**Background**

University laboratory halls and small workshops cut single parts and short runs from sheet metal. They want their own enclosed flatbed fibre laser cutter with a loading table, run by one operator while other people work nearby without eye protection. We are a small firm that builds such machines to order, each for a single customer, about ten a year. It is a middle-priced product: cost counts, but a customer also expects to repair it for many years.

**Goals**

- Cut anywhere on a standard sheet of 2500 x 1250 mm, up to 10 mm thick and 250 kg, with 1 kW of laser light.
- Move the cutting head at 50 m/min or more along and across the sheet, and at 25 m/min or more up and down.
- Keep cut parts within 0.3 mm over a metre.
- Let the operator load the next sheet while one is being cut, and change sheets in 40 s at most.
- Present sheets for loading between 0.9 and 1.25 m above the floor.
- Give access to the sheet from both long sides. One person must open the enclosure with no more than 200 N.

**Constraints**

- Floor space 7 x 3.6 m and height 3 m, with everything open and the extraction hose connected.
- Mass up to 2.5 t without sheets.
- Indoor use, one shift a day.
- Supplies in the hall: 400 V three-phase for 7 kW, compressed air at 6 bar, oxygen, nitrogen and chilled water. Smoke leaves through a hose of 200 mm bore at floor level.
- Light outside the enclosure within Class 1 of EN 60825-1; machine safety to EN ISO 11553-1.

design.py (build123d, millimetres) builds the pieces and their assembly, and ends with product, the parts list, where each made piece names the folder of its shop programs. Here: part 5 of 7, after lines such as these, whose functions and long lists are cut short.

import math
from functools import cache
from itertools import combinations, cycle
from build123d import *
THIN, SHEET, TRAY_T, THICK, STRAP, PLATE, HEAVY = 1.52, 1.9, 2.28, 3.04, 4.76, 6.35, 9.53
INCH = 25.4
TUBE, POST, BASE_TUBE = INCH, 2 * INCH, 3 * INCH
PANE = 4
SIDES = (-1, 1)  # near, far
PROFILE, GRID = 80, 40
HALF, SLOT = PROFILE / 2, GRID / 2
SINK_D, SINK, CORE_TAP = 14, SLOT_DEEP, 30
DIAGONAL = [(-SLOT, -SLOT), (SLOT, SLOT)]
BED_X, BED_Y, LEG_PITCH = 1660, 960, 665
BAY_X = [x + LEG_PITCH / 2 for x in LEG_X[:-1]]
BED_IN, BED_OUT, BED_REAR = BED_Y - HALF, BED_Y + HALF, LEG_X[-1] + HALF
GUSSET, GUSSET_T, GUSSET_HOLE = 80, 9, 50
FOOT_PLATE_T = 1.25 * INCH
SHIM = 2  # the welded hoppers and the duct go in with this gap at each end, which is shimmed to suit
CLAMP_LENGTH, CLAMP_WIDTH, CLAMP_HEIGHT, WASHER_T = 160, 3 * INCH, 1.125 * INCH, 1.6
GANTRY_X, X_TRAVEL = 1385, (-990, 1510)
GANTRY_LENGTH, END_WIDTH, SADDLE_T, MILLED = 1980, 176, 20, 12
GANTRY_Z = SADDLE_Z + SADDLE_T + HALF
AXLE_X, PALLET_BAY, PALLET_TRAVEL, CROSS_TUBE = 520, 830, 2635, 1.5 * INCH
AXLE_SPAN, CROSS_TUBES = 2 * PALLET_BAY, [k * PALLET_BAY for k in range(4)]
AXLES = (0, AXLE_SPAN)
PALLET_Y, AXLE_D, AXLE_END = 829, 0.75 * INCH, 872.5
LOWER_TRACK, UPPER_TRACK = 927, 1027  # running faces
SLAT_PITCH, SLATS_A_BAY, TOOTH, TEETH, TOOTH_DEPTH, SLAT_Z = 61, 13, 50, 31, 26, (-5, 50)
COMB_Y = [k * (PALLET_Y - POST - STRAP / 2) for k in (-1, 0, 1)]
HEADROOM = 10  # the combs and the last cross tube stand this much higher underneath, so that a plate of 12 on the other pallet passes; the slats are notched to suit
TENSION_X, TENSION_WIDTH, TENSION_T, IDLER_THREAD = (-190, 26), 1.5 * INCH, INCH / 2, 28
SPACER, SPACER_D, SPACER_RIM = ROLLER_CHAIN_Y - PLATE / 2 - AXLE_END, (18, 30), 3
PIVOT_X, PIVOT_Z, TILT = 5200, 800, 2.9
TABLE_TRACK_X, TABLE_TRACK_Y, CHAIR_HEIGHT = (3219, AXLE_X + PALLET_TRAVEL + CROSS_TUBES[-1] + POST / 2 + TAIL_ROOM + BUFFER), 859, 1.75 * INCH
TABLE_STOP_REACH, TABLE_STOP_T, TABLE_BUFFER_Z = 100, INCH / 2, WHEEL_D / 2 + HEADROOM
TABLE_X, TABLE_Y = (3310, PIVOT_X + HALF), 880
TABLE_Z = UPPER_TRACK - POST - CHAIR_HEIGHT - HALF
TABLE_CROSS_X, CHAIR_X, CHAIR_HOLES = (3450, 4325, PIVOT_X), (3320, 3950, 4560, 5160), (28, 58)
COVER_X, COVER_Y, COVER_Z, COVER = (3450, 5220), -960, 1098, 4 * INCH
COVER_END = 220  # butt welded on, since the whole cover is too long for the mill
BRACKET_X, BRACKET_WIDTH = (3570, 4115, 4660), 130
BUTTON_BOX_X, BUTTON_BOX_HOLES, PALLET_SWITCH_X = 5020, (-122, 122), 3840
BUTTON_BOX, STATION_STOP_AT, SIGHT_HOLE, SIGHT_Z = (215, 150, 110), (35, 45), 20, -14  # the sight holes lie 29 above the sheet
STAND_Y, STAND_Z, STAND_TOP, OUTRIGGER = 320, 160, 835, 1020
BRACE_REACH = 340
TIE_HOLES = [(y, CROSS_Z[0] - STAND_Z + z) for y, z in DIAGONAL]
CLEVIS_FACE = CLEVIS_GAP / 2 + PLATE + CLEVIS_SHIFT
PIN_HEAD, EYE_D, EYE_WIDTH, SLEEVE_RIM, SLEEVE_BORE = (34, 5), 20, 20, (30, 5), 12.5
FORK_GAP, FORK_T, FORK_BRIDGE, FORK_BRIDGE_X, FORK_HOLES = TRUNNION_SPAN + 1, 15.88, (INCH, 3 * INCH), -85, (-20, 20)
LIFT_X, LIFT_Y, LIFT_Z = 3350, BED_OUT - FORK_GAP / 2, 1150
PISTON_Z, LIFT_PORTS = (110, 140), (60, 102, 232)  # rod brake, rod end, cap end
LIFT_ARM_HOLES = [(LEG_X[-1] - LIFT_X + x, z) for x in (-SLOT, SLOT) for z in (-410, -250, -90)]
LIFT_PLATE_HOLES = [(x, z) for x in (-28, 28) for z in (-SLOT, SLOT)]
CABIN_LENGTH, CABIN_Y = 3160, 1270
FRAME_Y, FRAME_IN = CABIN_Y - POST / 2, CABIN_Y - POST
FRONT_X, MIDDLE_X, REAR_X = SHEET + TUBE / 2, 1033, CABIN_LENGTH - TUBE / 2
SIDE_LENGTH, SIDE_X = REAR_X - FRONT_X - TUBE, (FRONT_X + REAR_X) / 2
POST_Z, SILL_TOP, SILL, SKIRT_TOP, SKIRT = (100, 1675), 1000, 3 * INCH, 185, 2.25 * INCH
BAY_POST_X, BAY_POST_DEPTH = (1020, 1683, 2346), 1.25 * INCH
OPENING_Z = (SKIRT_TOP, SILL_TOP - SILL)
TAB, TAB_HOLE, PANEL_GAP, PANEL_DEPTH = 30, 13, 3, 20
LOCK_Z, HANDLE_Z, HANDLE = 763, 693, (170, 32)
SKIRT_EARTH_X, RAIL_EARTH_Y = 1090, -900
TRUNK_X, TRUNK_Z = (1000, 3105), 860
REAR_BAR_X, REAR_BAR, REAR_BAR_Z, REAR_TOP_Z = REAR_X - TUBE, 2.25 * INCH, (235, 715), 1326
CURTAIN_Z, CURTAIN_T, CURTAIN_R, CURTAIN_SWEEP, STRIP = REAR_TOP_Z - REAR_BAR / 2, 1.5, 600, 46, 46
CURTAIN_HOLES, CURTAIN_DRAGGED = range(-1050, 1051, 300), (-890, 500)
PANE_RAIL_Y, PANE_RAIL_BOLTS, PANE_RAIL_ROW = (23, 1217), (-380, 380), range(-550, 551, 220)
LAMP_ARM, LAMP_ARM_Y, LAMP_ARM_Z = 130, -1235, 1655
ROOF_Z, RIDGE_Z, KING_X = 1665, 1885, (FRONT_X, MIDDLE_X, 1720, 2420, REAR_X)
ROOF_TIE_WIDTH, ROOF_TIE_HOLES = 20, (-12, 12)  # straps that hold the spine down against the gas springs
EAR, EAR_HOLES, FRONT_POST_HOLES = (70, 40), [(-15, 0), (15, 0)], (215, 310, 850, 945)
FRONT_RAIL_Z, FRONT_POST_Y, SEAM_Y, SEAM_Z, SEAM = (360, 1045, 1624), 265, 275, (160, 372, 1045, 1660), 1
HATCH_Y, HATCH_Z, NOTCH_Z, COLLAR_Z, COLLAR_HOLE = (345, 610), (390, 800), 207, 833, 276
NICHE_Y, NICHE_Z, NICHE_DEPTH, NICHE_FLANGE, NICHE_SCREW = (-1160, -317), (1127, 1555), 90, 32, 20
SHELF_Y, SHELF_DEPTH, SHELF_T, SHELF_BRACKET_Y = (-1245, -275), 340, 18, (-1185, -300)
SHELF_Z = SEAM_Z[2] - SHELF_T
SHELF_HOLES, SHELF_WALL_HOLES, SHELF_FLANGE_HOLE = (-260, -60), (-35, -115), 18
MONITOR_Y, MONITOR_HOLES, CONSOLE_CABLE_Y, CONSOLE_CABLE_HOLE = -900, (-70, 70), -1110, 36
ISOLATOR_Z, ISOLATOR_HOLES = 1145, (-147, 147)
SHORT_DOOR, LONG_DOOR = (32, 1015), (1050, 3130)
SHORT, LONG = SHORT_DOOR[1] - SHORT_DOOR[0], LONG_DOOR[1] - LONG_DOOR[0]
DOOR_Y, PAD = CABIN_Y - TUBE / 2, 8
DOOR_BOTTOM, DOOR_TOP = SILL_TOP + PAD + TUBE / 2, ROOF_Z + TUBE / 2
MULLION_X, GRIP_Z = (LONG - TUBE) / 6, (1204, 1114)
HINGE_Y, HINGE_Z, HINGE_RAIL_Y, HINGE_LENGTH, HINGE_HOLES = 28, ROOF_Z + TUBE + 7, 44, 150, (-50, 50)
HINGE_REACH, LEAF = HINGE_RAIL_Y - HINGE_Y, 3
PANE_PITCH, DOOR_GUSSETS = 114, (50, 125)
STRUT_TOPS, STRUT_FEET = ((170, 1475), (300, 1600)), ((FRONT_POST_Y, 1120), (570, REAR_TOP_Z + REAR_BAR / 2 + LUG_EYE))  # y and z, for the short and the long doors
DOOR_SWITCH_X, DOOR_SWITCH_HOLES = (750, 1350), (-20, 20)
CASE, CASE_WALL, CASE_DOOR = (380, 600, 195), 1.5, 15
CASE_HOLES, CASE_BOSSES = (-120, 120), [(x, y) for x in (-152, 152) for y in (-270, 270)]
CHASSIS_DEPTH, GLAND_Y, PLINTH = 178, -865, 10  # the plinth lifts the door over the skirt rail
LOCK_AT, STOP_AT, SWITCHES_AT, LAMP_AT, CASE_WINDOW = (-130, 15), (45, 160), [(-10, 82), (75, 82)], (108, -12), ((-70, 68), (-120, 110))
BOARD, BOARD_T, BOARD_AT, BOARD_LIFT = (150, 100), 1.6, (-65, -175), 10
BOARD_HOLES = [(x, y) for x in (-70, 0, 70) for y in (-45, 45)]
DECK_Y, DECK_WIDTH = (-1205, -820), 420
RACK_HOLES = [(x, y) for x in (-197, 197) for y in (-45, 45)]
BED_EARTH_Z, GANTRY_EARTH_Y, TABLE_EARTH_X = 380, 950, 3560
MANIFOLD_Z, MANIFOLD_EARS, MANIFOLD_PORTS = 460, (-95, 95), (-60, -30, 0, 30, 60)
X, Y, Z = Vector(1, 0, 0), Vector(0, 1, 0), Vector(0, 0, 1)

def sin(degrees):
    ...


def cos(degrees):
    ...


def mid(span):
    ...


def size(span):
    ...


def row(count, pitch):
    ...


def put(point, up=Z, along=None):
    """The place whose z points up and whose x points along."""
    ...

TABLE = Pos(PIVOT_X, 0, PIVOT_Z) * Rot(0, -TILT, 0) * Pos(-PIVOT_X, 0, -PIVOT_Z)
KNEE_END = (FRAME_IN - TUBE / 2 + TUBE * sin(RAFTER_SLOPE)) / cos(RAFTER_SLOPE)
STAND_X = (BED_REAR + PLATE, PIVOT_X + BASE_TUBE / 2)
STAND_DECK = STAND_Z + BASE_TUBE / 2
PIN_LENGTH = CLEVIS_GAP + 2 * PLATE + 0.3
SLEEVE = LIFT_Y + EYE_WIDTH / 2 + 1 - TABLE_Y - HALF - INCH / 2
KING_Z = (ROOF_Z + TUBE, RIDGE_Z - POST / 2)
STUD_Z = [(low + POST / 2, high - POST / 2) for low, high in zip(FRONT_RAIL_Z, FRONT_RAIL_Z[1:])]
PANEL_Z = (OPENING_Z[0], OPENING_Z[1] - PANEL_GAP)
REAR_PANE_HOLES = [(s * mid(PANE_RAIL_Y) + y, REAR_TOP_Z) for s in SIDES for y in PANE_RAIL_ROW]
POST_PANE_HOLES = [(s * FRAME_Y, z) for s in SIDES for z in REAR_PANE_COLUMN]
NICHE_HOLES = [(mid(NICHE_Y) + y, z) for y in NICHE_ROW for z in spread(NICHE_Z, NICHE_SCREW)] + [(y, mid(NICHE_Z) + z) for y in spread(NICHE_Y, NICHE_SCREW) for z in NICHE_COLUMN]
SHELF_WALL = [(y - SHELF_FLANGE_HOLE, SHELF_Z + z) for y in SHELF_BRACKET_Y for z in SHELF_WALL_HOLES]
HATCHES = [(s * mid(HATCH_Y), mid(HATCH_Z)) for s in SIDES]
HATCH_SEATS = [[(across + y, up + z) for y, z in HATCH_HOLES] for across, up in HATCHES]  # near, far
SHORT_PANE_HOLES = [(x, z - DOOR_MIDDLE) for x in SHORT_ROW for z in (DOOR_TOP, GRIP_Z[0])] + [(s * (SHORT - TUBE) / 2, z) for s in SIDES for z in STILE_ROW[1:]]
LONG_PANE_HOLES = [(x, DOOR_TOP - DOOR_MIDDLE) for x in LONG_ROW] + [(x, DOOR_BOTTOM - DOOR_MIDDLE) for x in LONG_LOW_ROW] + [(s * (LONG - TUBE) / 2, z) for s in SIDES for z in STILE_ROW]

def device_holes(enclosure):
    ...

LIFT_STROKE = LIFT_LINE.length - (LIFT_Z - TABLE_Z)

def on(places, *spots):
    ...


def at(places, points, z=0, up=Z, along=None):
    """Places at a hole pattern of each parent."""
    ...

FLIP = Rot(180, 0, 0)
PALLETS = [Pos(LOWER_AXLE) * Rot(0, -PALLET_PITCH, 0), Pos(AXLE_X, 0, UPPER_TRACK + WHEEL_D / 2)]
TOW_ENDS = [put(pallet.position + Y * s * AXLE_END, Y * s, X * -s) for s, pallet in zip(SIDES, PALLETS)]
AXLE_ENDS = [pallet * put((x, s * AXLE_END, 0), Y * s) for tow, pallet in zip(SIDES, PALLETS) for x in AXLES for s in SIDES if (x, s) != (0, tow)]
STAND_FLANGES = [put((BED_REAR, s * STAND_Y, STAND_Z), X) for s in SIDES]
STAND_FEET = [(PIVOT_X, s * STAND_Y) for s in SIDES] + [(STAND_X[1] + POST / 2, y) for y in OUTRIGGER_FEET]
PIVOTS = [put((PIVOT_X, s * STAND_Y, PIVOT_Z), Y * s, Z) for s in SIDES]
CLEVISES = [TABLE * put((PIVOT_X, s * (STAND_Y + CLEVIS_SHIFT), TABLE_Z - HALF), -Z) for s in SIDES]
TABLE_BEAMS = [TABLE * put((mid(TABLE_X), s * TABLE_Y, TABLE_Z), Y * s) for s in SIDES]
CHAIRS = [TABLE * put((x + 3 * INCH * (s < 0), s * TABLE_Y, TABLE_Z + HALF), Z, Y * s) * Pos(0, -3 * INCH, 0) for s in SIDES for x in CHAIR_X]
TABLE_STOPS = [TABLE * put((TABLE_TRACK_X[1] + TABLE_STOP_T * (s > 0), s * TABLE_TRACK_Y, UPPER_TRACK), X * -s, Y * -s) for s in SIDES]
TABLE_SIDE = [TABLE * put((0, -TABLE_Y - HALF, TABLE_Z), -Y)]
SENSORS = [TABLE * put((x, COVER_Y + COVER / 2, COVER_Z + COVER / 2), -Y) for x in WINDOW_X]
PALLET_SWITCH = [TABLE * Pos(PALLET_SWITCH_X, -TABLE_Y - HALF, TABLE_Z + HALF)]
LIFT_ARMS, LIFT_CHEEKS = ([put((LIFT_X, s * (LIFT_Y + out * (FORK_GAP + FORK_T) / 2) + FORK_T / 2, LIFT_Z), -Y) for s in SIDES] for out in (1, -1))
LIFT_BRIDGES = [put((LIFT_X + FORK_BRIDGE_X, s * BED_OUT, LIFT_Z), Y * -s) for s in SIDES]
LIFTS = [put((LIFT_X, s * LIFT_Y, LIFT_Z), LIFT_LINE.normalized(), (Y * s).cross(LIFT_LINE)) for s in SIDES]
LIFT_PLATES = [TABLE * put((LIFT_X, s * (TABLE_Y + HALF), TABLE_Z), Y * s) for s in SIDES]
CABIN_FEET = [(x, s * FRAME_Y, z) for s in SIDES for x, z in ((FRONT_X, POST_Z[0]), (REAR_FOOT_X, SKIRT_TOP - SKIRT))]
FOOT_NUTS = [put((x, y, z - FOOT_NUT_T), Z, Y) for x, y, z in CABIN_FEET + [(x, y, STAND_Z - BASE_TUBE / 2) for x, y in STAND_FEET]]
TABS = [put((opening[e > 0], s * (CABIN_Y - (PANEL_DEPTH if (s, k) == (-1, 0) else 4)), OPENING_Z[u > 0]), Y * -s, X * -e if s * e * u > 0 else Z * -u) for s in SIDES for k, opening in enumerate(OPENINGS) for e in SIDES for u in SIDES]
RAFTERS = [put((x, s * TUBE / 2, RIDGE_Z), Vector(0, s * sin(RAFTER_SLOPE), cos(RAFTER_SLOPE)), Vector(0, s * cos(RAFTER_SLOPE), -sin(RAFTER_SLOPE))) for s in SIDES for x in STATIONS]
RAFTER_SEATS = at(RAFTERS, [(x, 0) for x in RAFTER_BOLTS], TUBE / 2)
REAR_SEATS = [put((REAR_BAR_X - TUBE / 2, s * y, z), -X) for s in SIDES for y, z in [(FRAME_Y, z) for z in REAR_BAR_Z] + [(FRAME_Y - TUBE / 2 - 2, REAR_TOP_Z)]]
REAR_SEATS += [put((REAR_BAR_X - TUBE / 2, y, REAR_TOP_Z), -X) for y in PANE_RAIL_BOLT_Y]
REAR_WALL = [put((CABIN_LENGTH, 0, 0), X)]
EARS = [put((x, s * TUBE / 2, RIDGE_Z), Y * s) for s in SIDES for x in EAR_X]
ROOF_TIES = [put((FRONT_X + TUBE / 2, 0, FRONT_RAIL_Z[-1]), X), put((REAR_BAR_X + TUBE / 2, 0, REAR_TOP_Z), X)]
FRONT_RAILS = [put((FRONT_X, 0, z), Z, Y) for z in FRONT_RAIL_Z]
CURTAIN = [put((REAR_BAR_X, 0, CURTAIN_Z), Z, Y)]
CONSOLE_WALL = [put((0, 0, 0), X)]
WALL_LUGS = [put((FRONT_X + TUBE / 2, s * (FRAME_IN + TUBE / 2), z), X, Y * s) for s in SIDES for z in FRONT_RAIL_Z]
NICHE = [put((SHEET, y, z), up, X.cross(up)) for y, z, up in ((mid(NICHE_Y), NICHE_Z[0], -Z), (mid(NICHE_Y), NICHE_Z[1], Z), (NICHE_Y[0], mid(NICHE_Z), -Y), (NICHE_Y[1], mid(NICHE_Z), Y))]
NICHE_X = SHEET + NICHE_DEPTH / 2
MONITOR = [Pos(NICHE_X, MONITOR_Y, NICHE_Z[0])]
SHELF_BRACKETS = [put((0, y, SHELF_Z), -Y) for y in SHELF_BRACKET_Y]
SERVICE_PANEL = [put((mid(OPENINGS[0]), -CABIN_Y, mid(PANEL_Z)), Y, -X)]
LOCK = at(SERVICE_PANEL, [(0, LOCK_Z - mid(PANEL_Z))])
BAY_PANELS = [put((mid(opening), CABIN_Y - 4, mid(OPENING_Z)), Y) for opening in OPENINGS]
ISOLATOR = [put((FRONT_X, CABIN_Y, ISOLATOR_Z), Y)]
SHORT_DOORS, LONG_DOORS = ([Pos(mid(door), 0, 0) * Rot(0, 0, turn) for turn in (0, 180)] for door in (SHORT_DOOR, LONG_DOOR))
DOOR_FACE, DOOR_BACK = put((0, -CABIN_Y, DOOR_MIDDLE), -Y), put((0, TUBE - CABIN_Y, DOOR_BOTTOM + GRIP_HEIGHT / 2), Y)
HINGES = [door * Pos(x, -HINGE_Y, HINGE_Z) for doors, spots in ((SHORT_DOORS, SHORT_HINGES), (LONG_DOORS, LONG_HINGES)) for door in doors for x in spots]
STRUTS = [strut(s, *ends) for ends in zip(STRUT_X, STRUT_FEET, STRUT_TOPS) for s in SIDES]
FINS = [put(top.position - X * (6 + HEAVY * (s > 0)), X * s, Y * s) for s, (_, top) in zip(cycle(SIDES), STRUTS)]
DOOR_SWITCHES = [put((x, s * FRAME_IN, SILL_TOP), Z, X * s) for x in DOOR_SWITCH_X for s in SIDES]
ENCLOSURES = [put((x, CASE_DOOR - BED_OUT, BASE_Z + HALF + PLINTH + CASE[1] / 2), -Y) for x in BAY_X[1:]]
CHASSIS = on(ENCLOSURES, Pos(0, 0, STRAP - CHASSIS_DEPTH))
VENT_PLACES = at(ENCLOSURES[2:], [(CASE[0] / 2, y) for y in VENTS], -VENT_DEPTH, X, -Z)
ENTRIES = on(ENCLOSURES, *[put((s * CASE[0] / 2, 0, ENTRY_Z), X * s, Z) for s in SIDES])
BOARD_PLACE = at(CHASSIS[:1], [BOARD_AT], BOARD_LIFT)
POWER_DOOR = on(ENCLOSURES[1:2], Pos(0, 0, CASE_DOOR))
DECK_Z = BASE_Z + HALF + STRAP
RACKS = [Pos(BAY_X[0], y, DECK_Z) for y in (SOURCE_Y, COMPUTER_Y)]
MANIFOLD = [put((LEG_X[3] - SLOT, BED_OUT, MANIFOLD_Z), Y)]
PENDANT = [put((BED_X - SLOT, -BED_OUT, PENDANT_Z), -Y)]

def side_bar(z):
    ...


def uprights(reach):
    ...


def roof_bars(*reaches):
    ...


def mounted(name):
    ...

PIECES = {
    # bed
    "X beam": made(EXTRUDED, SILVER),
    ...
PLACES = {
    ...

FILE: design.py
    "Stand brace": [put((PIVOT_X - BASE_TUBE / 2 - BRACE_REACH / 2, s * STAND_Y, STAND_DECK + BRACE_REACH / 2), (Z - X).normalized(), X + Z) for s in SIDES],
    "Stand tie": [put((x, 0, z), Z, Y) for x, z in ((mid(STAND_X), STAND_Z), (PIVOT_X, STAND_DECK + BRACE_REACH))],
    "Outrigger": [put((STAND_X[1] + POST / 2, 0, STAND_Z), Z, Y)],
    "Stand flange": STAND_FLANGES,
    "Pivot boss": PIVOTS,
    "Pivot bush": PIVOTS,
    "Outrigger plug": [put((STAND_X[1] + POST / 2, s * OUTRIGGER / 2, STAND_Z), Y * s) for s in SIDES],
    "Stand screw": at(STAND_FLANGES, TIE_HOLES, PLATE),
    "Foot nut": FOOT_NUTS,
    "Foot": [Pos(x, y, 0) for x, y, *_ in CABIN_FEET + STAND_FEET],
    "Foot lock nut": on(FOOT_NUTS, FLIP),
    "Lift arm": LIFT_ARMS,
    "Lift bridge": LIFT_BRIDGES,
    "Lift cheek": LIFT_CHEEKS,
    "Lift cheek screw": at(LIFT_BRIDGES, [(0, y) for y in FORK_HOLES], FORK_GAP + FORK_T),
    "Lift boss": [put((LIFT_X, s * (LIFT_Y + out * (FORK_GAP / 2 + FORK_T)), LIFT_Z), Y * -s * out) for s in SIDES for out in (1, -1)],
    "Lift arm screw": [put((LIFT_X + x, s * (BED_OUT + FORK_T), LIFT_Z + z), Y * s, Z) for s in SIDES for x, z in LIFT_ARM_HOLES],
    "Lift cylinder": LIFTS,
    "Lift rod": LIFTS,
    "Cylinder switch": on(LIFTS, *[put((-30, 47.5, mid(PISTON_Z) + z), Y) for z in (0, LIFT_STROKE)]),
    # tilting table
    "Table beam": TABLE_BEAMS,
    "Table cross beam": [TABLE * put((x, 0, TABLE_Z), Z, Y) for x in TABLE_CROSS_X],
    "Table screw": at(TABLE_BEAMS, [(cross - mid(TABLE_X) + x, y) for cross in TABLE_CROSS_X for x, y in DIAGONAL], HALF - SINK),
    "Table track": [TABLE * Pos(mid(TABLE_TRACK_X), s * TABLE_TRACK_Y, UPPER_TRACK - POST / 2) for s in SIDES],
    "Table stop": TABLE_STOPS,
    "Table buffer": [TABLE * put((TABLE_TRACK_X[1], s * (TABLE_TRACK_Y - TABLE_STOP_REACH), UPPER_TRACK + TABLE_BUFFER_Z), -X) for s in SIDES],
    "Track chair": CHAIRS,
    "Chair screw": at(CHAIRS, [(SLOT, y) for y in CHAIR_HOLES], STRAP, Z, Y),
    "Clevis": CLEVISES,
    "Clevis screw": at(CLEVISES, [(-SLOT, 0), (SLOT, 0)], PLATE, Z, Y),
    "Pivot pin": on(PIVOTS, put((0, 0, CLEVIS_FACE), -Z)),
    "Pivot washer": on(PIVOTS, put((0, 0, CLEVIS_FACE - PIN_LENGTH), -Z)),
    "Pivot screw": on(PIVOTS, put((0, 0, CLEVIS_FACE - PIN_LENGTH - THICK), -Z)),
    "Lift plate": LIFT_PLATES,
    "Lift plate screw": at(LIFT_PLATES, LIFT_PLATE_HOLES, INCH / 2),
    "Lift sleeve": on(LIFT_PLATES, put((0, 0, INCH / 2 + SLEEVE + SLEEVE_RIM[1]), -Z)),
    "Lift bolt": on(LIFT_PLATES, Pos(0, 0, INCH / 2 + SLEEVE + SLEEVE_RIM[1])),
    "Sensor cover": [TABLE * put((mid(COVER_X), COVER_Y + COVER / 2, COVER_Z + COVER / 2), -Y)],
    "Cover end": [TABLE * Pos(COVER_X[0] + COVER_END / 2, COVER_Y + COVER / 2, COVER_Z + COVER / 2)],
    "Cover plug": [TABLE * put((COVER_X[1], COVER_Y + COVER / 2, COVER_Z + COVER / 2), X)],
    "Cover bracket": at(TABLE_SIDE, [(x, 0) for x in BRACKET_X]),
    "Cover screw": at(TABLE_SIDE, [(x, z) for x in BRACKET_X for z in (-SLOT, SLOT)], THICK),
    "Edge sensor": SENSORS,
    "Sensor screw": at(SENSORS, [(0, COVER / 2)], 0, Y),
    "Pallet switch": PALLET_SWITCH,
    "Pallet switch screw": at(PALLET_SWITCH, [(-80, SLOT), (80, SLOT)], 3),
    "Button box": at(TABLE_SIDE, [(BUTTON_BOX_X, GRID)]),
    "Start button": at(TABLE_SIDE, [(BUTTON_BOX_X, GRID)]),
    "Station stop button": at(TABLE_SIDE, [(BUTTON_BOX_X + BUTTON_BOX[0] / 2, GRID + STATION_STOP_AT[0])], STATION_STOP_AT[1], X),
    "Button box screw": at(TABLE_SIDE, [(BUTTON_BOX_X + x, SLOT) for x in BUTTON_BOX_HOLES], 3),
    # pallets: lower, upper
    "Pallet side": at(PALLETS, [(0, s * (PALLET_Y - POST / 2)) for s in SIDES]),
    "Pallet cross tube": on(PALLETS, *[put((x, 0, HEADROOM * (x == CROSS_TUBES[-1])), Z, Y) for x in CROSS_TUBES]),
    "Comb": at(PALLETS, [(x + PALLET_BAY / 2, y + STRAP / 2) for x in CROSS_TUBES[:-1] for y in COMB_Y], 0, -Y),
    "Slat": at(PALLETS, [(bay + PALLET_BAY / 2 + x - THICK / 2, 0) for bay in CROSS_TUBES[:-1] for x in row(SLATS_A_BAY, SLAT_PITCH)], 0, X),
    "Axle": at(PALLETS, [(x, 0) for x in AXLES], 0, Y),
    "Wheel": on(PALLETS, *[put((x, s * (PALLET_Y + 0.25), 0), Y * s) for x in AXLES for s in SIDES]),
    "End washer": AXLE_ENDS,
    "Axle screw": on(AXLE_ENDS, Pos(0, 0, THICK)),
    "Dog spacer": TOW_ENDS,
    "Tow dog": on(TOW_ENDS, Pos(0, 0, SPACER)),
    "Dog screw": on(TOW_ENDS, Pos(0, 0, SPACER + PLATE)),
    "Waiting sheet": on(PALLETS[:1], Pos(-10, -770, SLAT_Z[1])),
    "Work sheet": on(PALLETS[1:], Pos(20, -770, SLAT_Z[1])),
    # cabin side frames: near, far
    "Front post": [put((FRONT_X, s * FRAME_Y, 0), Y * -s, Z) for s in SIDES],
    "Skirt rail": [Pos(SIDE_X, s * FRAME_Y, SKIRT_TOP - SKIRT / 2) for s in SIDES],
    "Sill": [put((SIDE_X, s * FRAME_Y, SILL_TOP - SILL / 2), Z * -s) for s in SIDES],
    "Rear post": [put((REAR_X, s * FRAME_Y, 0), Y * -s, Z) for s in SIDES],
    "Middle post": [put((MIDDLE_X, s * FRAME_Y, 0), Y * -s, Z) for s in SIDES],
    "Bay post": [put((x, s * (CABIN_Y - BAY_POST_DEPTH / 2), mid(OPENING_Z)), Y, Z) for s in SIDES for x in BAY_POST_X],
    "Panel tab": TABS,
    "Rafter knee": on(RAFTERS, Pos(KNEE_END, 0, -TUBE)),
    "Cable trunk": [Pos(mid(TRUNK_X) + x, s * (CABIN_Y - BAY_POST_DEPTH - 0.75 * INCH), TRUNK_Z) for s in SIDES for x in row(2, size(TRUNK_X) / 2)],
    "Lamp arm": [Pos(CABIN_LENGTH, LAMP_ARM_Y, LAMP_ARM_Z)],
    "Loading lamp": [Pos(CABIN_LENGTH + LAMP_ARM / 3, LAMP_ARM_Y, LAMP_ARM_Z + POST / 2)],
    "Rear bar": [put((REAR_BAR_X, 0, z), Z, Y) for z in REAR_BAR_Z],
    "Arm plug": [put((CABIN_LENGTH + LAMP_ARM, LAMP_ARM_Y, LAMP_ARM_Z), X)],
    "Curtain bar": [put((REAR_BAR_X, 0, REAR_TOP_Z), Z, Y)],
    "Pane rail": [put((REAR_X, s * mid(PANE_RAIL_Y), REAR_TOP_Z), X) for s in SIDES],
    "Rear pane": REAR_WALL,
    "Rear pane screw": at(REAR_WALL, REAR_PANE_HOLES, PANE),
    "Post pane screw": at(REAR_WALL, POST_PANE_HOLES, PANE),
    "Rear bolt": REAR_SEATS,
    "Post nut": on(REAR_SEATS, Pos(0, 0, -TUBE)),
    "Crush sleeve": REAR_SEATS + RAFTER_SEATS + at(EARS[:3], EAR_HOLES),
    "Curtain": CURTAIN,
    "Curtain keeper": on(CURTAIN, Pos(0, 0, -CURTAIN_T - 3)),
    "Curtain screw": at(CURTAIN, [(x, 0) for x in CURTAIN_HOLES], -CURTAIN_T - 3, -Z),
    "Service panel": SERVICE_PANEL,
    "Recessed pull": at(SERVICE_PANEL, [(0, HANDLE_Z - mid(PANEL_Z))]),
    "Bar lock": on(LOCK, FLIP),
    "Lock bar": on(LOCK, Pos(0, 0, POST)),
    "Lock screw": on(LOCK, Pos(0, 0, POST + THICK)),
    "Front bay panel": BAY_PANELS[:1],
    "Middle bay panel": BAY_PANELS[1:3],
    "Rear bay panel": BAY_PANELS[3:],
    "Bay panel screw": at(TABS[len(TABS) // 2:], [(TAB_HOLE, TAB_HOLE)], -THIN, -Z),
    # roof truss
    "Spine": [Pos(SIDE_X, 0, DOOR_TOP)],
    "King post": [put((x, 0, mid(KING_Z)), Y, Z) for x in KING_X],
    "Ridge": [Pos(SIDE_X, 0, RIDGE_Z)],
    "Rafter": RAFTERS,
    "Rafter ear": EARS,
    "Front tie": ROOF_TIES[:1],
    "Rear tie": ROOF_TIES[1:],
    "Tie screw": at(ROOF_TIES, [(0, z) for z in ROOF_TIE_HOLES], THICK),
    "Rafter bolt": RAFTER_SEATS,
    "Ridge bolt": at(EARS[:3], EAR_HOLES, THICK),
    "Ridge nut": at(EARS[3:], EAR_HOLES, THICK),
    # console wall
    "Low front rail": FRONT_RAILS[:1],
    "Front rail": FRONT_RAILS[1:2],
    "Top front rail": FRONT_RAILS[2:],
    "Shelf stud": [put((FRONT_X, y - SHELF_FLANGE_HOLE, mid(STUD_Z[0])), -X, Z) for y in SHELF_BRACKET_Y],
    "Lower stud": [put((FRONT_X, s * FRONT_POST_Y, mid(STUD_Z[0])), Y, Z) for s in SIDES],

    "Upper stud": [put((FRONT_X, s * FRONT_POST_Y, mid(STUD_Z[1])), Y, Z) for s in SIDES],
    "Wall lug": WALL_LUGS,
    "Strut boss": [put((FRONT_X + TUBE / 2, s * STRUT_FEET[0][0], STRUT_FEET[0][1]), X) for s in SIDES],
    "Window panel": CONSOLE_WALL,
    "Middle panel": CONSOLE_WALL,
    "Console panel": CONSOLE_WALL,
    "Far lower panel": CONSOLE_WALL,
    "Near lower panel": CONSOLE_WALL,
    "Duct panel": CONSOLE_WALL,
    "Kick strip": [put((SHEET, 0, 0), -X, -Y)] + CONSOLE_WALL,
    "Duct collar": at(CONSOLE_WALL, [(0, COLLAR_Z)], -SHEET),
    "Hatch cover": at(CONSOLE_WALL, HATCHES, -SHEET),
    "Hatch screw": at(CONSOLE_WALL, HATCH_SEATS[0] + HATCH_SEATS[1], -SHEET, -Z),
    "Wall screw": on(WALL_LUGS, Pos(0, 0, THICK)),
    "Wide pane": on(CONSOLE_WALL, Pos(0, 0, SHEET)),
    "Middle pane": on(CONSOLE_WALL, Pos(0, 0, SHEET)),
    "Niche floor": NICHE[:1],
    "Niche roof": NICHE[1:2],
    "Niche side": NICHE[2:],
    "Niche pane": on(CONSOLE_WALL, Pos(0, 0, SHEET + NICHE_DEPTH)),
    "Niche screw": at(CONSOLE_WALL, NICHE_HOLES, 0, -Z),
    "Grommet": [Pos(NICHE_X, CONSOLE_CABLE_Y, NICHE_Z[0]) * FLIP],
    "Shelf bracket": SHELF_BRACKETS,
    "Bracket screw": at(CONSOLE_WALL, SHELF_WALL, -SHEET, -Z),
    "Shelf": [put((0, mid(SHELF_Y), SHELF_Z + SHELF_T), -Z, -X)],
    "Shelf screw": at(SHELF_BRACKETS, [(x, -SHEET) for x in SHELF_HOLES], SHELF_FLANGE_HOLE, -Y),
    "Monitor": MONITOR,
    "Screen": on(MONITOR, put((-42, 0, 218), Vector(-cos(10), 0, sin(10)), -Y) * Pos(0, 6, 19)),
    "Monitor screw": at(MONITOR, [(0, y) for y in MONITOR_HOLES], -SHEET, -Z),
    "Keyboard": [put((-135, -805, SEAM_Z[2]), Z)],
    "Mouse": [Pos(-176, -1165, SEAM_Z[2])],
    "Stop pod": [put((NICHE_X - 8, -430, NICHE_Z[0]), Z, Y)],
    "Pod button": [Pos(NICHE_X - 8, -455, NICHE_Z[0])],
    "Isolator": ISOLATOR,
    "Isolator screw": at(ISOLATOR, [(0, y) for y in ISOLATOR_HOLES], 3),
    "Socket strip": [Pos(290, -1225, 0)],
    # short doors: near, far
    "Short eave rail": on(SHORT_DOORS, side_bar(DOOR_TOP)),
    "Short bottom rail": on(SHORT_DOORS, side_bar(DOOR_BOTTOM)),
    "Short transom": on(SHORT_DOORS, side_bar(GRIP_Z[0])),
    "Short grip": on(SHORT_DOORS, side_bar(GRIP_Z[1])),
    "Short hinge rail": on(SHORT_DOORS, Pos(0, -HINGE_RAIL_Y, DOOR_TOP)),
    "Narrow door gusset": on(SHORT_DOORS, DOOR_BACK * Pos((TUBE - SHORT) / 2, 0, 0)),
    "Wide door gusset": on(SHORT_DOORS, DOOR_BACK * put(((SHORT - TUBE) / 2, 0, 0), Z, -X)),
    "Short side pane": on(SHORT_DOORS, DOOR_FACE),
    "Short grip pane": on(SHORT_DOORS, DOOR_BACK * Pos(-size(DOOR_GUSSETS) / 2, 0, 0)),
    "Short roof pane": on(SHORT_DOORS, Pos(0, -HINGE_RAIL_Y, ROOF_Z + TUBE)),
    "Short pane screw": at(on(SHORT_DOORS, DOOR_FACE), SHORT_PANE_HOLES, PANE),
    # long doors: near, far
    "Long eave rail": on(LONG_DOORS, side_bar(DOOR_TOP)),
    "Long bottom rail": on(LONG_DOORS, side_bar(DOOR_BOTTOM)),
    "Mullion": on(LONG_DOORS, *uprights(MULLION_X)),
    "Long grip": on(LONG_DOORS, *map(side_bar, GRIP_Z)),
    "Long hinge rail": on(LONG_DOORS, Pos(0, -HINGE_RAIL_Y, DOOR_TOP)),
    "Long side pane": on(LONG_DOORS, DOOR_FACE),
    "Long grip pane": on(LONG_DOORS, DOOR_BACK),
    "Long roof pane": on(LONG_DOORS, Pos(0, -HINGE_RAIL_Y, ROOF_Z + TUBE)),
    "Long pane screw": at(on(LONG_DOORS, DOOR_FACE), LONG_PANE_HOLES, PANE),
    # all four doors
    "Stile": on(SHORT_DOORS, *uprights((SHORT - TUBE) / 2)) + on(LONG_DOORS, *uprights((LONG - TUBE) / 2)),
    "Roof bar": on(SHORT_DOORS, *roof_bars((SHORT - TUBE) / 2)) + on(LONG_DOORS, *roof_bars((LONG - TUBE) / 2, MULLION_X)),
    "Short stay fin": FINS[:2],
    "Stay fin": FINS[2:],
    "Strut lug": [put(foot.position - X * (6 + HEAVY), X, -Y) for foot, _ in STRUTS[2:]],
    "Spine leaf": HINGES,
    "Door leaf": HINGES,
    "Spine leaf screw": at(HINGES, [(x, HINGE_REACH) for x in HINGE_HOLES], ROOF_Z + TUBE + LEAF - HINGE_Z),
    "Door leaf screw": at(HINGES, [(x, -HINGE_REACH) for x in HINGE_HOLES], ROOF_Z + TUBE + LEAF - HINGE_Z),
    "Short stay barrel": [foot for foot, _ in STRUTS[:2]],
    "Short stay rod": [top for _, top in STRUTS[:2]],
    "Stay barrel": [foot for foot, _ in STRUTS[2:]],
    "Stay rod": [top for _, top in STRUTS[2:]],
    "Stay foot pin": [put(foot.position - X * 6, X) for foot, _ in STRUTS],
    "Stay top pin": [put(top.position - X * 6, X) for _, top in STRUTS],
    "Short door pad": [Pos(mid(SHORT_DOOR), s * DOOR_Y, SILL_TOP) for s in SIDES],
    "Long door pad": [Pos(mid(LONG_DOOR), s * DOOR_Y, SILL_TOP) for s in SIDES],
    "Door switch": DOOR_SWITCHES,
    "Door switch screw": at(DOOR_SWITCHES, [(x, -20) for x in DOOR_SWITCH_HOLES], -SILL / 2, -Y),
    # electrics
    "Enclosure": ENCLOSURES[:2],
    "Drive enclosure": ENCLOSURES[2:],
    "Filter fan": VENT_PLACES[:1],
    "Outlet filter": VENT_PLACES[1:],
    "Cable entry": ENTRIES,
    "Entry seal": ENTRIES,
    "Enclosure screw": at(ENCLOSURES, [(x, CASE_WALL - CASE[1] / 2) for x in CASE_HOLES], CASE_DOOR - HALF - SLOT, Y),
    "Control door": ENCLOSURES[:1],
    "Power door": ENCLOSURES[1:2],
    "Drive door": ENCLOSURES[2:],
    "Control window": on(ENCLOSURES[:1], Pos(0, 0, CASE_DOOR - CASE_WALL - PANE)),
    "Enclosure lock": at(ENCLOSURES, [LOCK_AT], CASE_DOOR),
    "Stop button": at(POWER_DOOR, [STOP_AT]),
    "Power switch": at(POWER_DOOR, SWITCHES_AT),
    "Ready lamp": at(POWER_DOOR, [LAMP_AT]),
    "Ring nut": at(ENCLOSURES, [LOCK_AT], CASE_DOOR - CASE_WALL, -Z) + at(POWER_DOOR, [STOP_AT, LAMP_AT, *SWITCHES_AT], -CASE_WALL, -Z) + on(LOCK, Pos(0, 0, THIN)),
    "Control chassis": on(CHASSIS[:1], Pos(0, 0, -STRAP)),
    "Power chassis": on(CHASSIS[1:2], Pos(0, 0, -STRAP)),
    "Drive chassis": on(CHASSIS[2:], Pos(0, 0, -STRAP)),
    "Chassis screw": at(CHASSIS, CASE_BOSSES),
    "Motion controller": mounted("Motion controller"),
    "Height controller": mounted("Height controller"),
    "Valve terminal": mounted("Valve terminal"),
    "Breaker": mounted("Breaker"),
    "Drive breaker": mounted("Drive breaker"),
    "Branch breaker": mounted("Branch breaker"),
    "Source breaker": mounted("Source breaker"),
    "Contactor": mounted("Contactor"),
    "Safety relay": mounted("Safety relay"),
    "Mains filter": mounted("Mains filter"),
    "Power supply": mounted("Power supply"),
    "Terminal block": mounted("Terminal block"),
    "Servo drive": mounted("Servo drive"),
    "Inverter": mounted("Inverter"),
    "Device screw": [place for k, plate in enumerate(CHASSIS) for place in at([plate], device_holes(k), 3)],
    "Interface board": BOARD_PLACE,
    "Board spacer": at(BOARD_PLACE, BOARD_HOLES, -BOARD_LIFT),
    "Board screw": at(BOARD_PLACE, BOARD_HOLES, BOARD_T),
    "Equipment deck": [Pos(BAY_X[0], mid(DECK_Y), DECK_Z - STRAP)],
    "Deck screw": [Pos(BAY_X[0] + x, -BED_Y - SLOT, DECK_Z) for x in CASE_HOLES],
    "Laser source": RACKS[:1],
    "Computer": RACKS[1:],
    "Rack screw": at(RACKS, RACK_HOLES, 3.5),
    "Pendant": PENDANT,
    "Pendant button": at(PENDANT, [(0, -58)], 50),
    "Pendant screw": at(PENDANT, [(0, 0)], 3, Z, Y),
    "Manifold": MANIFOLD,
    "Manifold screw": at(MANIFOLD, [(0, y) for y in MANIFOLD_EARS], 3, Z, Y),
    "Slot earth stud": [put((BED_X - SLOT, -BED_IN, BED_EARTH_Z), Y, Z), put((GANTRY_X - SLOT, GANTRY_EARTH_Y, GANTRY_Z + HALF), Z, Y), TABLE * put((TABLE_EARTH_X, SLOT - TABLE_Y, TABLE_Z - HALF), -Z)],
    "Cabin earth stud": [put((SKIRT_EARTH_X, s * FRAME_Y, SKIRT_TOP - SKIRT), -Z) for s in SIDES] + [put((FRONT_X + TUBE / 2, RAIL_EARTH_Y, FRONT_RAIL_Z[0]), X)],
}

# Screws that go into a profile's slot, with the thickness that they clamp; each has a hammer nut
SLOT_SCREWS = {
    "Gusset screw": GUSSET_T, "Foot plate screw": FOOT_PLATE_T, "Track screw": PROFILE - SINK, "Keeper screw": STRAP, "Hopper screw": THIN + SHIM, "Duct screw": THICK + SHIM,
    "Hanger screw": PLATE, "Drive plate screw": PLATE, "Tension screw": TENSION_T + WASHER_T,
    "End stop screw": PLATE, "Saddle screw": SADDLE_T - 8.5, "Tray screw": TRAY_T, "Trough screw": THICK, "Stand screw": PLATE, "Lift arm screw": FORK_T,
    "Chair screw": STRAP, "Clevis screw": PLATE, "Lift plate screw": INCH / 2, "Cover screw": THICK, "Pallet switch screw": 3, "Button box screw": 3,
    "Enclosure screw": PLINTH + CASE_WALL, "Deck screw": STRAP, "Pendant screw": 3, "Manifold screw": 3, "Slot earth stud": 0,
}
# Screws that go into a thin tube; each has a rivet nut
TUBE_SCREWS = {"Spine leaf screw": LEAF, "Door leaf screw": LEAF, "Wall screw": THICK, "Tie screw": THICK, "Isolator screw": 3, "Post pane screw": PANE, "Cabin earth stud": 0}
PLACES["Hammer nut"], PLACES["Rivet nut"] = ([place * Pos(0, 0, -grip) for name, grip in screws.items() for place in PLACES[name]] for screws in (SLOT_SCREWS, TUBE_SCREWS))
# The four commonest screws are one piece each, wherever they are used
SCREW_USES = {
    "Button screw M8x16": ("Hanger screw", "Keeper screw", "Duct screw", "Drive plate screw", "End stop screw", "Stand screw", "Chair screw", "Clevis screw", "Deck screw"),
    "Button screw M8x12": ("Hopper screw", "Side cover screw", "Tray screw", "Trough screw", "Cover screw", "Pallet switch screw", "Button box screw", "Pendant screw", "Manifold screw"),
    "Button screw M5x16": ("Z stop screw", "Tie screw", "Wall screw", "Isolator screw", "Spine leaf screw", "Door leaf screw", "Post pane screw"),
    "Tapping screw": ("Rear pane screw", "Curtain screw", "Bracket screw", "Shelf screw", "Short pane screw", "Long pane screw", "Hatch screw"),
}
COUNTED_AS = {use: (screw, sum(len(PLACES[earlier]) for earlier in uses[:k])) for screw, uses in SCREW_USES.items() for k, use in enumerate(uses)}
PLACES.update({screw: [place for use in uses for place in PLACES[use]] for screw, uses in SCREW_USES.items()})


# ---------------------------------------------------------------- what moves together


def each(name, *numbers):
    piece, before = COUNTED_AS.get(name, (name, 0))
    return [f"{piece}-{before + n}" for n in numbers or range(1, len(PLACES[name]) + 1)]


def every(*names):
    return [copy for name in names for copy in each(name)]


def share(k, count, *names):
    """The k-th of count equal shares of these pieces' copies."""
    return [copy for name in names for copy in each(name)[k * len(PLACES[name]) // count:(k + 1) * len(PLACES[name]) // count]]


def run(first, last):
    """The pieces that are listed from first to last."""
    names = list(PLACES)
    return names[names.index(first):names.index(last) + 1]


PLACE_OF = {copy: place for name in PIECES for copy, place in zip(each(name), PLACES[name])}
NUT_OF = dict(zip(every(*SLOT_SCREWS, *TUBE_SCREWS), every("Hammer nut", "Rivet nut")))
DOORS = ("near short door", "far short door", "near long door", "far long door")
DOOR_HINGES = ((1, 2), (3, 4), (5, 6, 7), (8, 9, 10))
DOOR_BARS = ((1, 2), (3, 4), (5, 6, 7, 8), (9, 10, 11, 12))
STAYS = [list(pair) for pair in zip(every("Short stay barrel", "Stay barrel"), every("Short stay rod", "Stay rod"))]
LEVELS = ("lower", "upper")
UNIT_BODIES = ["Unit body-1", "X motor body-1"] + each("Unit body", 2, 3, 4, 5)
UNIT_LIDS = every("Unit lid", "Y motor lid")


def spot(copy, point=(0, 0, 0)):
    return (PLACE_OF[copy] * Pos(point)).position


def axis(copy):
    return Plane(PLACE_OF[copy]).z_dir


def door_frame(k):
    rails = share(k % 2, 2, *(run("Short eave rail", "Wide door gusset") if k < 2 else run("Long eave rail", "Long hinge rail")))
    return rails[:1] + share(k, 4, "Stile") + each("Roof bar", *DOOR_BARS[k]) + rails[1:] + [every("Short stay fin", "Stay fin")[k]]


def door_glazing(k):
    return share(k % 2, 2, *(run("Short side pane", "Short pane screw") if k < 2 else run("Long side pane", "Long pane screw")))


def leaf_screws(name, k):
    return [copy for n in DOOR_HINGES[k] for copy in share(n - 1, len(HINGES), name)]


def side_frame(k):
    return share(k, 2, *run("Front post", "Cable trunk")) + share(k, 4, "Foot nut") + each("Lamp arm")[k:]


def hub(k):
    return share(k, 6, "Pulley hub", "Hub key", "Pulley", "Pulley screw", "Bearing inner ring")


BELT_CLAMP = run("Clamp block", "Clamp washer")
LOWER_BOGIE = ["Axle-1", "Wheel-1", "Wheel-2", "End washer-1", "Axle screw-1", "Dog spacer-1", "Tow dog-1", "Dog screw-1"]
BODIES = {
    "frame": [],
    "gantry": every(*run("Gantry beam", "X chain arm"), "X block", "Y belt", "Y motor", "Y energy chain") + UNIT_BODIES[4:] + UNIT_LIDS[4:]
    + share(2, 3, "Unit dowel", "Unit screw", "Unit tie screw", "Bearing outer ring", "End stop", "End stop screw", "Axis buffer")
    + share(1, 2, "Gearbox", "Gearbox screw", "Servo screw", "Limit switch", "Switch nut") + share(0, 2, "Chain arm screw") + each("Chain screw", 3, 4, 5, 6) + each("Chain nut", 3, 4, 5, 6)
    + share(0, 3, *BELT_CLAMP) + share(1, 3, *BELT_CLAMP) + every("X clamp screw", "Y limit screw") + ["Slot earth stud-2"],
    "carriage": every(*run("Y block", "Fitting screw"), "Y chain arm", "Y clamp screw") + share(1, 2, "Chain arm screw") + share(3, 4, "Chain screw", "Chain nut") + share(2, 3, *BELT_CLAMP),
    "head": every(*run("Z block", "Nozzle")),
    "x shaft": hub(0) + hub(1) + every("Cross shaft", "Shaft stub", "Shaft coupling", "Hub stub", "Stub key") + ["Gearbox output-1"],
    "x rotor": ["X rotor-1", "Gearbox input-1"],
    "near x idler": hub(2),
    "far x idler": hub(3),
    "y idler": hub(4),
    "y shaft": hub(5) + ["Gearbox output-2"],
    "y rotor": ["Y rotor-1", "Gearbox input-2"],
    "z screw": every(*run("Ball screw", "Z rotor")),
    "table": every(*run("Table beam", "Button box screw")) + ["Slot earth stud-3"],
    "lower bogie": LOWER_BOGIE,
    "lower pallet": [copy for copy in share(0, 2, *run("Pallet side", "Dog screw")) if copy not in LOWER_BOGIE] + ["Waiting sheet-1"],
    "upper pallet": share(1, 2, *run("Pallet side", "Dog screw")) + ["Work sheet-1"],
    **{f"{level} sprocket": share(k, 2, "Gearmotor shaft", "Drive sprocket", "Sprocket screw") for k, level in enumerate(LEVELS)},
    **{f"{level} idler": share(k, 2, "Idler sprocket") for k, level in enumerate(LEVELS)},
    **{f"lift cylinder {k + 1}": share(k, 2, "Lift cylinder", "Cylinder switch") for k in range(2)},
    **{f"lift rod {k + 1}": share(k, 2, "Lift rod") for k in range(2)},
    **{f"damper {k + 1}": share(k, 4, "Damper gate", "Damper rod", "Damper nut") for k in range(4)},
    **{door: door_frame(k) + door_glazing(k) + each("Door leaf", *DOOR_HINGES[k]) + leaf_screws("Door leaf screw", k) + share(k, 4, "Stay top pin") for k, door in enumerate(DOORS)},
    **{f"stay {part} {k}": [copy] for k, stay in enumerate(STAYS, 1) for part, copy in zip(("barrel", "rod"), stay)},
}
BODIES = {body: copies + [NUT_OF[copy] for copy in copies if copy in NUT_OF] for body, copies in BODIES.items()}


# ---------------------------------------------------------------- joins

# MIG welded; the skins of the console wall are plug welded to its frame
WELDMENTS = {
    **{f"hopper {k + 1}": share(2 * k, 8, "Hopper wall") + share(k, 4, "Hopper ridge", "Slag plate") + share(2 * k + 1, 8, "Hopper wall") for k in range(4)},
    "duct": every("Port plate", "Duct floor", "Duct section", "Duct outlet", "Duct cap", "Spigot"),
    "cross shaft": every("Cross shaft", "Shaft stub"),
    "trough": every("Chain trough", "Trough bracket"),
    **{f"track stop {k + 1}": share(k, 2, "Track stop", "Track hanger") for k in range(2)},
    "stand": every("Outrigger", "Stand rail", "Stand leg", "Stand tie", "Stand brace", "Stand flange", "Pivot boss") + share(1, 2, "Foot nut"),
    **{f"lift arm {k + 1}": share(k, 2, "Lift arm", "Lift bridge") for k in range(2)},
    **{f"table track {k + 1}": share(k, 2, "Table track", "Track chair", "Table stop") for k in range(2)},
    "sensor cover": every("Sensor cover", "Cover end", "Cover bracket"),
    **{f"{level} pallet": share(2 * k, 4, "Pallet side") + share(k, 2, "Pallet cross tube") + share(2 * k + 1, 4, "Pallet side") + share(k, 2, "Comb") for k, level in enumerate(LEVELS)},
    **{f"side frame {k + 1}": side_frame(k) for k in range(2)},
    "curtain bar": every("Curtain bar", "Strut lug"),
    "truss": every(*run("Spine", "Rear tie")),
    "console wall": every("Low front rail", "Lower stud", "Shelf stud", "Front rail", "Upper stud", "Top front rail", *run("Wall lug", "Duct collar")),
    **{door: door_frame(k) for k, door in enumerate(DOORS)},
}


def seams(copies, solids):
    """The pairs of a weldment that butt against each other."""
    boxes = {copy: solids[copy].bounding_box(optimal=False) for copy in copies}
    for a, b in combinations(copies, 2):
        laps = sorted(min(p, q) - max(u, v) for p, q, u, v in zip(boxes[a].max, boxes[b].max, boxes[a].min, boxes[b].min))
        if laps[0] > -0.2 and laps[1] > 1 and solids[a].distance_to(solids[b]) < 0.1:
            yield [a, b, "weld"]


def paired(firsts, seconds, how):
    """Joins each of the firsts to its share of the seconds."""
    return [[a, seconds[k * len(seconds) // len(firsts)], how] for k, a in enumerate(firsts)]


def nuts(*screws):
    return [NUT_OF[copy] for copy in every(*screws)]


# Screws of the gantry, the drives, the dampers and the pivots go in with medium thread locker
JOINS = [
    *paired(each("Bearing inner ring"), each("Pulley hub"), "press"),
    *paired(each("Pulley"), each("Pulley hub"), "press"),  # a transition fit: the key carries the torque and the set screw holds the pulley
    *paired(each("Unit dowel"), UNIT_BODIES, "press"),
    *paired(each("Hub stub"), each("Pulley hub", 1, 2), "press"),
    *paired(each("Shaft coupling"), each("Hub stub"), "clamp"), *paired(each("Shaft coupling"), each("Shaft stub"), "clamp"),
    *paired(each("Gearbox output"), each("Pulley hub", 2, 6), "press"),  # a keyed push fit, H7/k6
    *paired(each("Gearbox input"), every("X rotor", "Y rotor"), "clamp"),
    ["Coupling-1", "Ball screw-1", "clamp"], ["Coupling-1", "Z rotor-1", "clamp"],
    ["Support bearing-1", "Ball screw-1", "press"],  # a push fit that the unit's lock nut draws against the shoulder
    # the plugs' ribs are drawn squeezed flat
    *paired(each("Outrigger plug"), each("Outrigger"), "press"), ["Cover plug-1", "Sensor cover-1", "press"], ["Arm plug-1", "Lamp arm-1", "press"],
    *paired(nuts("Spine leaf screw"), each("Spine"), "crimp"), *paired(nuts("Door leaf screw")[:8], each("Short hinge rail"), "crimp"), *paired(nuts("Door leaf screw")[8:], each("Long hinge rail"), "crimp"),
    *paired(nuts("Wall screw"), each("Front post"), "crimp"), *paired(nuts("Isolator screw"), ["Front post-2"], "crimp"),
    *paired(each("Post nut")[:6], each("Rear post"), "crimp"), *paired(each("Post nut")[6:], each("Pane rail"), "crimp"), *paired(nuts("Post pane screw"), each("Rear post"), "crimp"),
    *paired(nuts("Tie screw"), every("Top front rail", "Curtain bar"), "crimp"), *paired(nuts("Cabin earth stud"), every("Skirt rail", "Low front rail"), "crimp"),
    *paired(every("Filter fan", "Outlet filter"), each("Drive enclosure"), "snap"), *paired(each("Cable entry"), every("Enclosure", "Drive enclosure"), "snap"),
    *paired(each("Pivot bush"), each("Pivot boss"), "press"),
    *paired(each("Lift boss"), ["Lift arm-1", "Lift cheek-1", "Lift arm-2", "Lift cheek-2"], "press"),
    *paired(each("Track bar"), each("Bed track"), "glue"),  # bedded in epoxy
    *[[f"Spark shield-{k}", seat, "rests"] for k, sections in enumerate(((1,), (1, 2), (2, 3), (3,)), 1) for seat in each("Port plate") + each("Duct section", *sections)],
    *[[slat, comb, "rests"] for bay in range(6) for slat in share(bay, 6, "Slat") for comb in share(bay, 6, "Comb")],
    *[[sheet, slat, "rests"] for sheet, slats in (("Waiting sheet-1", (1, 14, 28)), ("Work sheet-1", (40, 51, 62))) for slat in each("Slat", *slats)],  # and on all between
    ["Elbow clamp-1", "Elbow-1", "clamp"], ["Hose clamp-1", "Hose-1", "clamp"],
    ["Elbow-1", "Spigot-1", "press"], ["Hose-1", "Elbow-1", "press"],  # slip fits that the clips squeeze tight
    # panes are bonded with elastic glazing tape
    ["Wide pane-1", "Window panel-1", "glue"], ["Middle pane-1", "Middle panel-1", "glue"], ["Control window-1", "Control door-1", "glue"],
    *[["Niche pane-1", liner, "glue"] for liner in every("Niche floor", "Niche roof", "Niche side")],
    *[["Rear pane-1", bar, "glue"] for bar in ("King post-5", "Rafter-3", "Rafter-6")],
    *[join for door in ("Short", "Long") for pane, rail in (("roof pane", "eave rail"), ("roof pane", "hinge rail"), ("grip pane", "bottom rail")) for join in paired(each(f"{door} {pane}"), each(f"{door} {rail}"), "glue")],
    *paired(every("Short door pad", "Long door pad"), each("Sill") * 2, "glue"), ["Recessed pull-1", "Service panel-1", "glue"], ["Grommet-1", "Niche floor-1", "snap"], ["Hood grommet-1", "Hood-1", "snap"], *paired(each("Hose grommet"), each("Hopper wall"), "snap"),
    ["Keyboard-1", "Shelf-1", "rests"], ["Mouse-1", "Shelf-1", "rests"], ["Stop pod-1", "Niche floor-1", "rests"],
]


# ---------------------------------------------------------------- order of assembly


def lay(copies, way, travel=120):
    return [{"put": copies, "from": way, "travel": travel}]


def singly(copies, way, travel=120):
    return [step for copy in copies for step in lay([copy], way, travel)]


def axially(copies, travel=40, sense=1):
    """Each copy comes in along its own z."""
    ways = {}
    for copy in copies:
        ways.setdefault(tuple(round(v, 6) + 0 for v in axis(copy) * sense), []).append(copy)
    return [step for way, alike in ways.items() for step in lay(alike, way, travel)]


def fix(steps, screws, travel=40):
    """Hammer nuts are dropped into their slots and turned, rivet nuts are set; then come the pieces, then their screws."""
    turned_in = [{"put": [NUT_OF[screw]], "from": axis(screw), "travel": 12, "turn": {"at": spot(screw), "axis": axis(screw), "angle": 90}} for screw in screws if "Hammer" in NUT_OF.get(screw, "")]
    return turned_in + rivet_nuts(screws) + steps + axially(screws, travel)


def rivet_nuts(screws):
    return axially([NUT_OF[screw] for screw in screws if "Rivet" in NUT_OF.get(screw, "")], 20)


def aside(name, steps, way, travel=150):
    return [{"group": name, "steps": steps}] + lay([f"@{name}"], way, travel)


def feet(k, count, foot="Foot", nut="Foot lock nut"):
    """Each foot is screwed in with its lock nut already on the stem."""
    return [step for pair in zip(share(k, count, foot), share(k, count, nut)) for step in aside(pair[0].lower().replace("-", " "), singly(pair, Z), -Z)]


def unit_steps(k):
    """A reversing unit is built on the bench."""
    up, (shaft, key, wheel_copy, screw, *_) = axis(UNIT_LIDS[k]), hub(k)
    steps = lay([shaft], up) + axially([key]) + lay([wheel_copy], up) + axially([screw])
    if k < 2:
        steps += aside(f"hub stub {k + 1}", lay(share(k, 2, "Hub stub"), Z) + axially(share(k, 2, "Stub key")), Y * -SIDES[k])
    for side, half in zip(SIDES, (UNIT_BODIES[k], UNIT_LIDS[k])):
        steps += lay(share(2 * k + (side > 0), 12, "Bearing inner ring", "Bearing outer ring"), up * side)
        if "motor" in half:
            n = int(side > 0)
            geared = fix(lay([half], up) + lay(share(n, 2, "Gearbox", "Gearbox output", "Gearbox input"), up * side), share(n, 2, "Gearbox screw"))
            steps += aside(f"servo drive {n + 1}", fix(geared + lay(every(f"{half[0]} motor", f"{half[0]} rotor"), up * side), share(n, 2, "Servo screw")), up * side)
        else:
            steps += lay([half], up * side)
        steps += axially(share(k, 6, "Unit dowel" if side < 0 else "Unit screw"), 50)
    return steps


def bed_steps():
    def side(k):
        return fix(lay(share(k, 2, "Base beam"), Z) + lay(share(k, 2, "Leg"), Z) + lay(share(k, 2, "X beam"), Z), share(k, 2, "Beam screw"), 110)

    steps = side(0) + fix(lay(each("Cross member"), Y), share(0, 2, "Cross screw"), 110) + fix(aside("far bed side", side(1), Y), share(1, 2, "Cross screw"), 110)
    steps += fix(axially(each("Gusset")), each("Gusset screw"), 24) + fix(lay(each("Foot plate"), -Z), each("Foot plate screw")) + feet(0, 1, "Bed foot", "Bed lock nut")
    return aside("bed", steps, Z)


def extraction_steps():
    steps = []
    for k in range(4):
        steps += fix(aside(f"hopper {k + 1}", singly(WELDMENTS[f"hopper {k + 1}"], -X) + lay(share(k, 4, "Hose grommet"), X), Z, 1000), share(k, 4, "Hopper screw")) + lay(share(k, 5, "Shim"), Z, 250)
    duct = singly(every("Port plate", "Duct floor", "Duct section"), Y) + axially(every("Duct outlet", "Duct cap")) + lay(each("Spigot"), -X)
    duct += fix(lay(each("Damper gate"), -Y), each("Gate screw"))
    for k in range(4):
        duct += lay(share(k, 4, "Damper cylinder", "Damper rod"), X, 30)
    steps += fix(aside("duct", duct + axially(each("Damper screw"), 50) + axially(each("Damper nut"), 15), Z, 600), each("Duct screw"))
    return steps + lay(share(4, 5, "Shim"), -Z, 80) + lay(each("Spark shield"), Z)


def track_steps(k):
    """A pair of tracks and the chain drive of their pallet."""
    out = Y * SIDES[k]
    steps = fix(lay(share(k, 2, "Bed track"), Z, 300), share(k, 2, "Track screw"), 200) + lay(share(k, 2, "Chain guide"), -X, 2800) + axially(share(k, 2, "Guide screw"))
    steps += lay(share(k, 2, "Track bar"), Z, 300)
    for n, s in enumerate(SIDES * k):
        stop = {"group": f"track stop {n + 1}", "steps": singly(WELDMENTS[f"track stop {n + 1}"], Y * s) + axially(share(n, 2, "Track buffer"))}
        steps += fix([stop, {"put": [f"@track stop {n + 1}"], "path": [X * -3, Y * -s * 50, Z * 300]}], share(n, 2, "Track stop screw", "Hanger screw"))
    steps += fix(axially(share(k, 2, "Drive plate")), share(k, 2, "Drive plate screw"), 20)
    jack = aside(f"jack screw {k + 1}", singly(share(k, 2, "Jack screw", "Jack lock nut"), X), -X)
    idler = lay(share(k, 2, "Idler sprocket", "Idler stud"), -out) + lay(share(k, 2, "Chain guard"), out) + axially(share(k, 2, "Idler nut"))
    tensioner = [{"group": f"tensioner {k + 1}", "steps": lay(share(k, 2, "Tension plate"), Z) + jack + idler}, {"put": [f"@tensioner {k + 1}"], "path": [out * 10, Z * -500, out * 300]}]
    steps += fix(tensioner + axially(share(k, 2, "Tension washer"), 20), share(k, 2, "Tension screw"), 28)
    steps += fix(lay(share(k, 2, "Pallet gearmotor", "Gearmotor shaft"), out), share(k, 2, "Gearmotor screw"), 18) + lay(share(k, 2, "Drive sprocket"), -out)
    steps += axially(share(k, 2, "Sprocket screw"), 12)
    return steps + [{"put": share(k, 2, "Roller chain"), "in_place": "threaded"}]


def stop_steps(k):
    return fix(lay(share(k, 3, "End stop"), Z), share(k, 3, "End stop screw")) + axially(share(k, 3, "Axis buffer"))


def jaw_steps(k, out):
    """The jaws go in under the belt and are lifted onto its teeth."""
    jaws = singly(share(k, 3, "Belt jaw"), Z) + axially(share(k, 3, "Draw screw"), 110)
    return [{"group": f"jaws {k + 1}", "steps": jaws}, {"put": [f"@jaws {k + 1}"], "path": [Z * -6, out * 200]}] + lay(share(k, 3, "Clamp block"), Z)


def x_axis_steps():
    steps = lay(each("X nut bar"), -X, 2800) + fix(axially(each("X rail")), each("X rail screw")) + singly(each("X block", 2, 1, 4, 3), -X, 1300)
    steps += lay(["Switch nut-1"], -X) + lay(["Switch nut-2"], X) + fix(axially(each("Limit switch", 1, 2)), each("X limit screw"))
    shaft = lay(each("Cross shaft"), Z) + axially(each("Shaft stub")) + axially(each("Shaft coupling"))
    for k, s in enumerate(SIDES):
        shaft += aside(f"reversing unit {k + 1}", unit_steps(k), Y * s)
        steps += aside(f"reversing unit {k + 3}", unit_steps(k + 2), X)
    steps += aside("x drive", shaft, -X) + axially(each("Unit tie screw")[:8], 150) + stop_steps(0) + stop_steps(1)
    return steps + [{"put": [copy], "in_place": "threaded"} for copy in each("X belt")]


def carriage_steps():
    steps = fix(lay(each("Carriage back"), X) + lay(each("Carriage cheek"), -X), each("Y block screw"))
    steps += jaw_steps(2, Y) + fix(lay(each("Carriage bridge"), Z) + lay(share(2, 3, "Clamp washer"), Z), every("Bridge screw", "Y clamp screw", "Carriage earth stud"), 70)
    steps += fix(lay(each("Z rail"), X), each("Z rail screw")) + singly(each("Z block"), Z, 250) + fix(lay(each("Z switch"), X), each("Z switch screw"))
    screw = fix(lay(every("Ball screw", "Ball nut"), Z) + lay(each("Nut bracket"), -Z, 200), each("Ball nut screw")) + lay(every("Screw support", "Support bearing"), Z) + lay(each("Coupling"), Z)
    steps += fix(aside("z screw", screw, X), each("Support screw"), 50) + fix(lay(each("Z motor plate"), Z), each("Z plate screw"))
    steps += axially(each("Z buffer"), 15) + fix(lay(each("Z stop"), -Z), each("Z stop screw"))
    steps += fix(lay(every("Z motor", "Z rotor"), Z), each("Z motor screw")) + fix(lay(each("Z slide"), X), every("Z block screw", "Nut bracket screw"))
    steps += fix(lay(each("Cutting head"), X), each("Head screw")) + lay(each("Nozzle"), -Z, 30) + fix(lay(each("Y chain arm"), -X), share(1, 2, "Chain arm screw"))
    hood = fix(lay(each("Hood"), Z) + lay(every("Gas regulator", "Height amplifier", "Hood grommet"), -X), each("Fitting screw"))
    return steps + fix(lay(each("Screw guard"), X), each("Guard screw")) + fix(aside("hood", hood, Z, 250), each("Hood screw"))


def gantry_steps():
    steps = lay(each("Gantry beam"), Z) + lay(each("Y nut bar"), Y, 2000) + fix(axially(each("Y rail")), each("Y rail screw")) + singly(each("Y block", 2, 1, 4, 3), -Y, 750)
    steps += lay(["Switch nut-3"], -Y, 250) + lay(["Switch nut-4"], Y, 250) + fix(lay(every("Saddle", "Far saddle"), -Z), each("Saddle screw"))
    steps += fix(lay(each("Side plate"), -Z) + axially(each("Side plate washer")), each("Side plate screw"))
    for k, s in enumerate(SIDES):
        steps += aside(f"reversing unit {k + 5}", unit_steps(k + 4), Y * s)
    steps += axially(each("Unit tie screw")[8:], 150) + stop_steps(2) + fix([], ["Slot earth stud-2"]) + [{"put": each("Y belt"), "in_place": "threaded"}]
    steps += fix(singly(every("Near tray", "Far tray"), -X), each("Tray screw"), 20) + fix(lay(every("Tray duct", "Gas valve", "Junction box"), Z), each("Tray floor screw")) + axially(each("Duct nut"), 12)
    steps += fix(axially(each("Limit switch", 3, 4)), each("Y limit screw")) + carriage_steps()
    steps = jaw_steps(0, -Y) + jaw_steps(1, Y) + fix(aside("gantry", steps, Z, 400) + lay(each("Clamp washer")[:8], Z, 20), every("X block screw", "X clamp screw"), 70)
    steps += fix(lay(each("Side cover"), -Y), each("Side cover screw"))
    steps += fix(aside("trough", singly(WELDMENTS["trough"], -Z), Y, 250), each("Trough screw")) + fix(lay(each("X chain arm"), Y), share(0, 2, "Chain arm screw"))
    steps += fix([{"put": [copy], "in_place": "opened"} for copy in every("X energy chain", "Y energy chain")], each("Chain screw"), 15)
    return steps + [step for end in range(4) for step in axially(share(end, 4, "Chain nut"), 12)]


def table_steps():
    stand = singly(every("Outrigger", "Stand rail", "Stand leg", "Stand tie", "Stand brace", "Stand flange"), Z) + axially(each("Pivot boss"), 100) + lay(share(1, 2, "Foot nut"), -Z)
    steps = fix(aside("stand", stand + axially(each("Pivot bush"), 100) + axially(each("Outrigger plug")) + feet(1, 2), X), each("Stand screw"))
    table = fix(lay(["Table beam-1"], Z) + lay(each("Table cross beam"), Y) + lay(["Table beam-2"], Y), each("Table screw"), 110)
    table += fix(axially(every("Clevis", "Lift plate")), every("Clevis screw", "Lift plate screw"))
    for k in range(2):
        track = singly(share(k, 2, "Table track", "Track chair"), -Z) + lay(share(k, 2, "Table stop"), X) + axially(share(k, 2, "Table buffer"))
        table += fix(aside(f"table track {k + 1}", track, Z), share(k, 2, "Chair screw"))
    table += fix(lay(each("Pallet switch"), -Y), each("Pallet switch screw") + ["Slot earth stud-3"])
    table += fix(lay(every("Button box", "Start button", "Station stop button"), -Y), each("Button box screw"))
    steps += aside("table", table, X, 300) + axially(each("Pivot pin"), 120, -1) + fix(axially(each("Pivot washer")), each("Pivot screw"))
    for k, s in enumerate(SIDES):
        outer, inner = share(k, 2, "Lift boss")
        lift = singly(WELDMENTS[f"lift arm {k + 1}"], Y * -s) + lay([outer], Y * s) + lay(share(k, 2, "Lift cylinder", "Lift rod", "Cylinder switch"), Y * -s)
        lift += fix(aside(f"lift cheek {k + 1}", singly([f"Lift cheek-{k + 1}", inner], Y * -s), Y * -s), share(k, 2, "Lift cheek screw"))
        steps += fix(aside(f"lift {k + 1}", lift, Y * s), share(k, 2, "Lift arm screw")) + singly(share(k, 2, "Lift sleeve", "Lift bolt"), Y * s)
    return steps
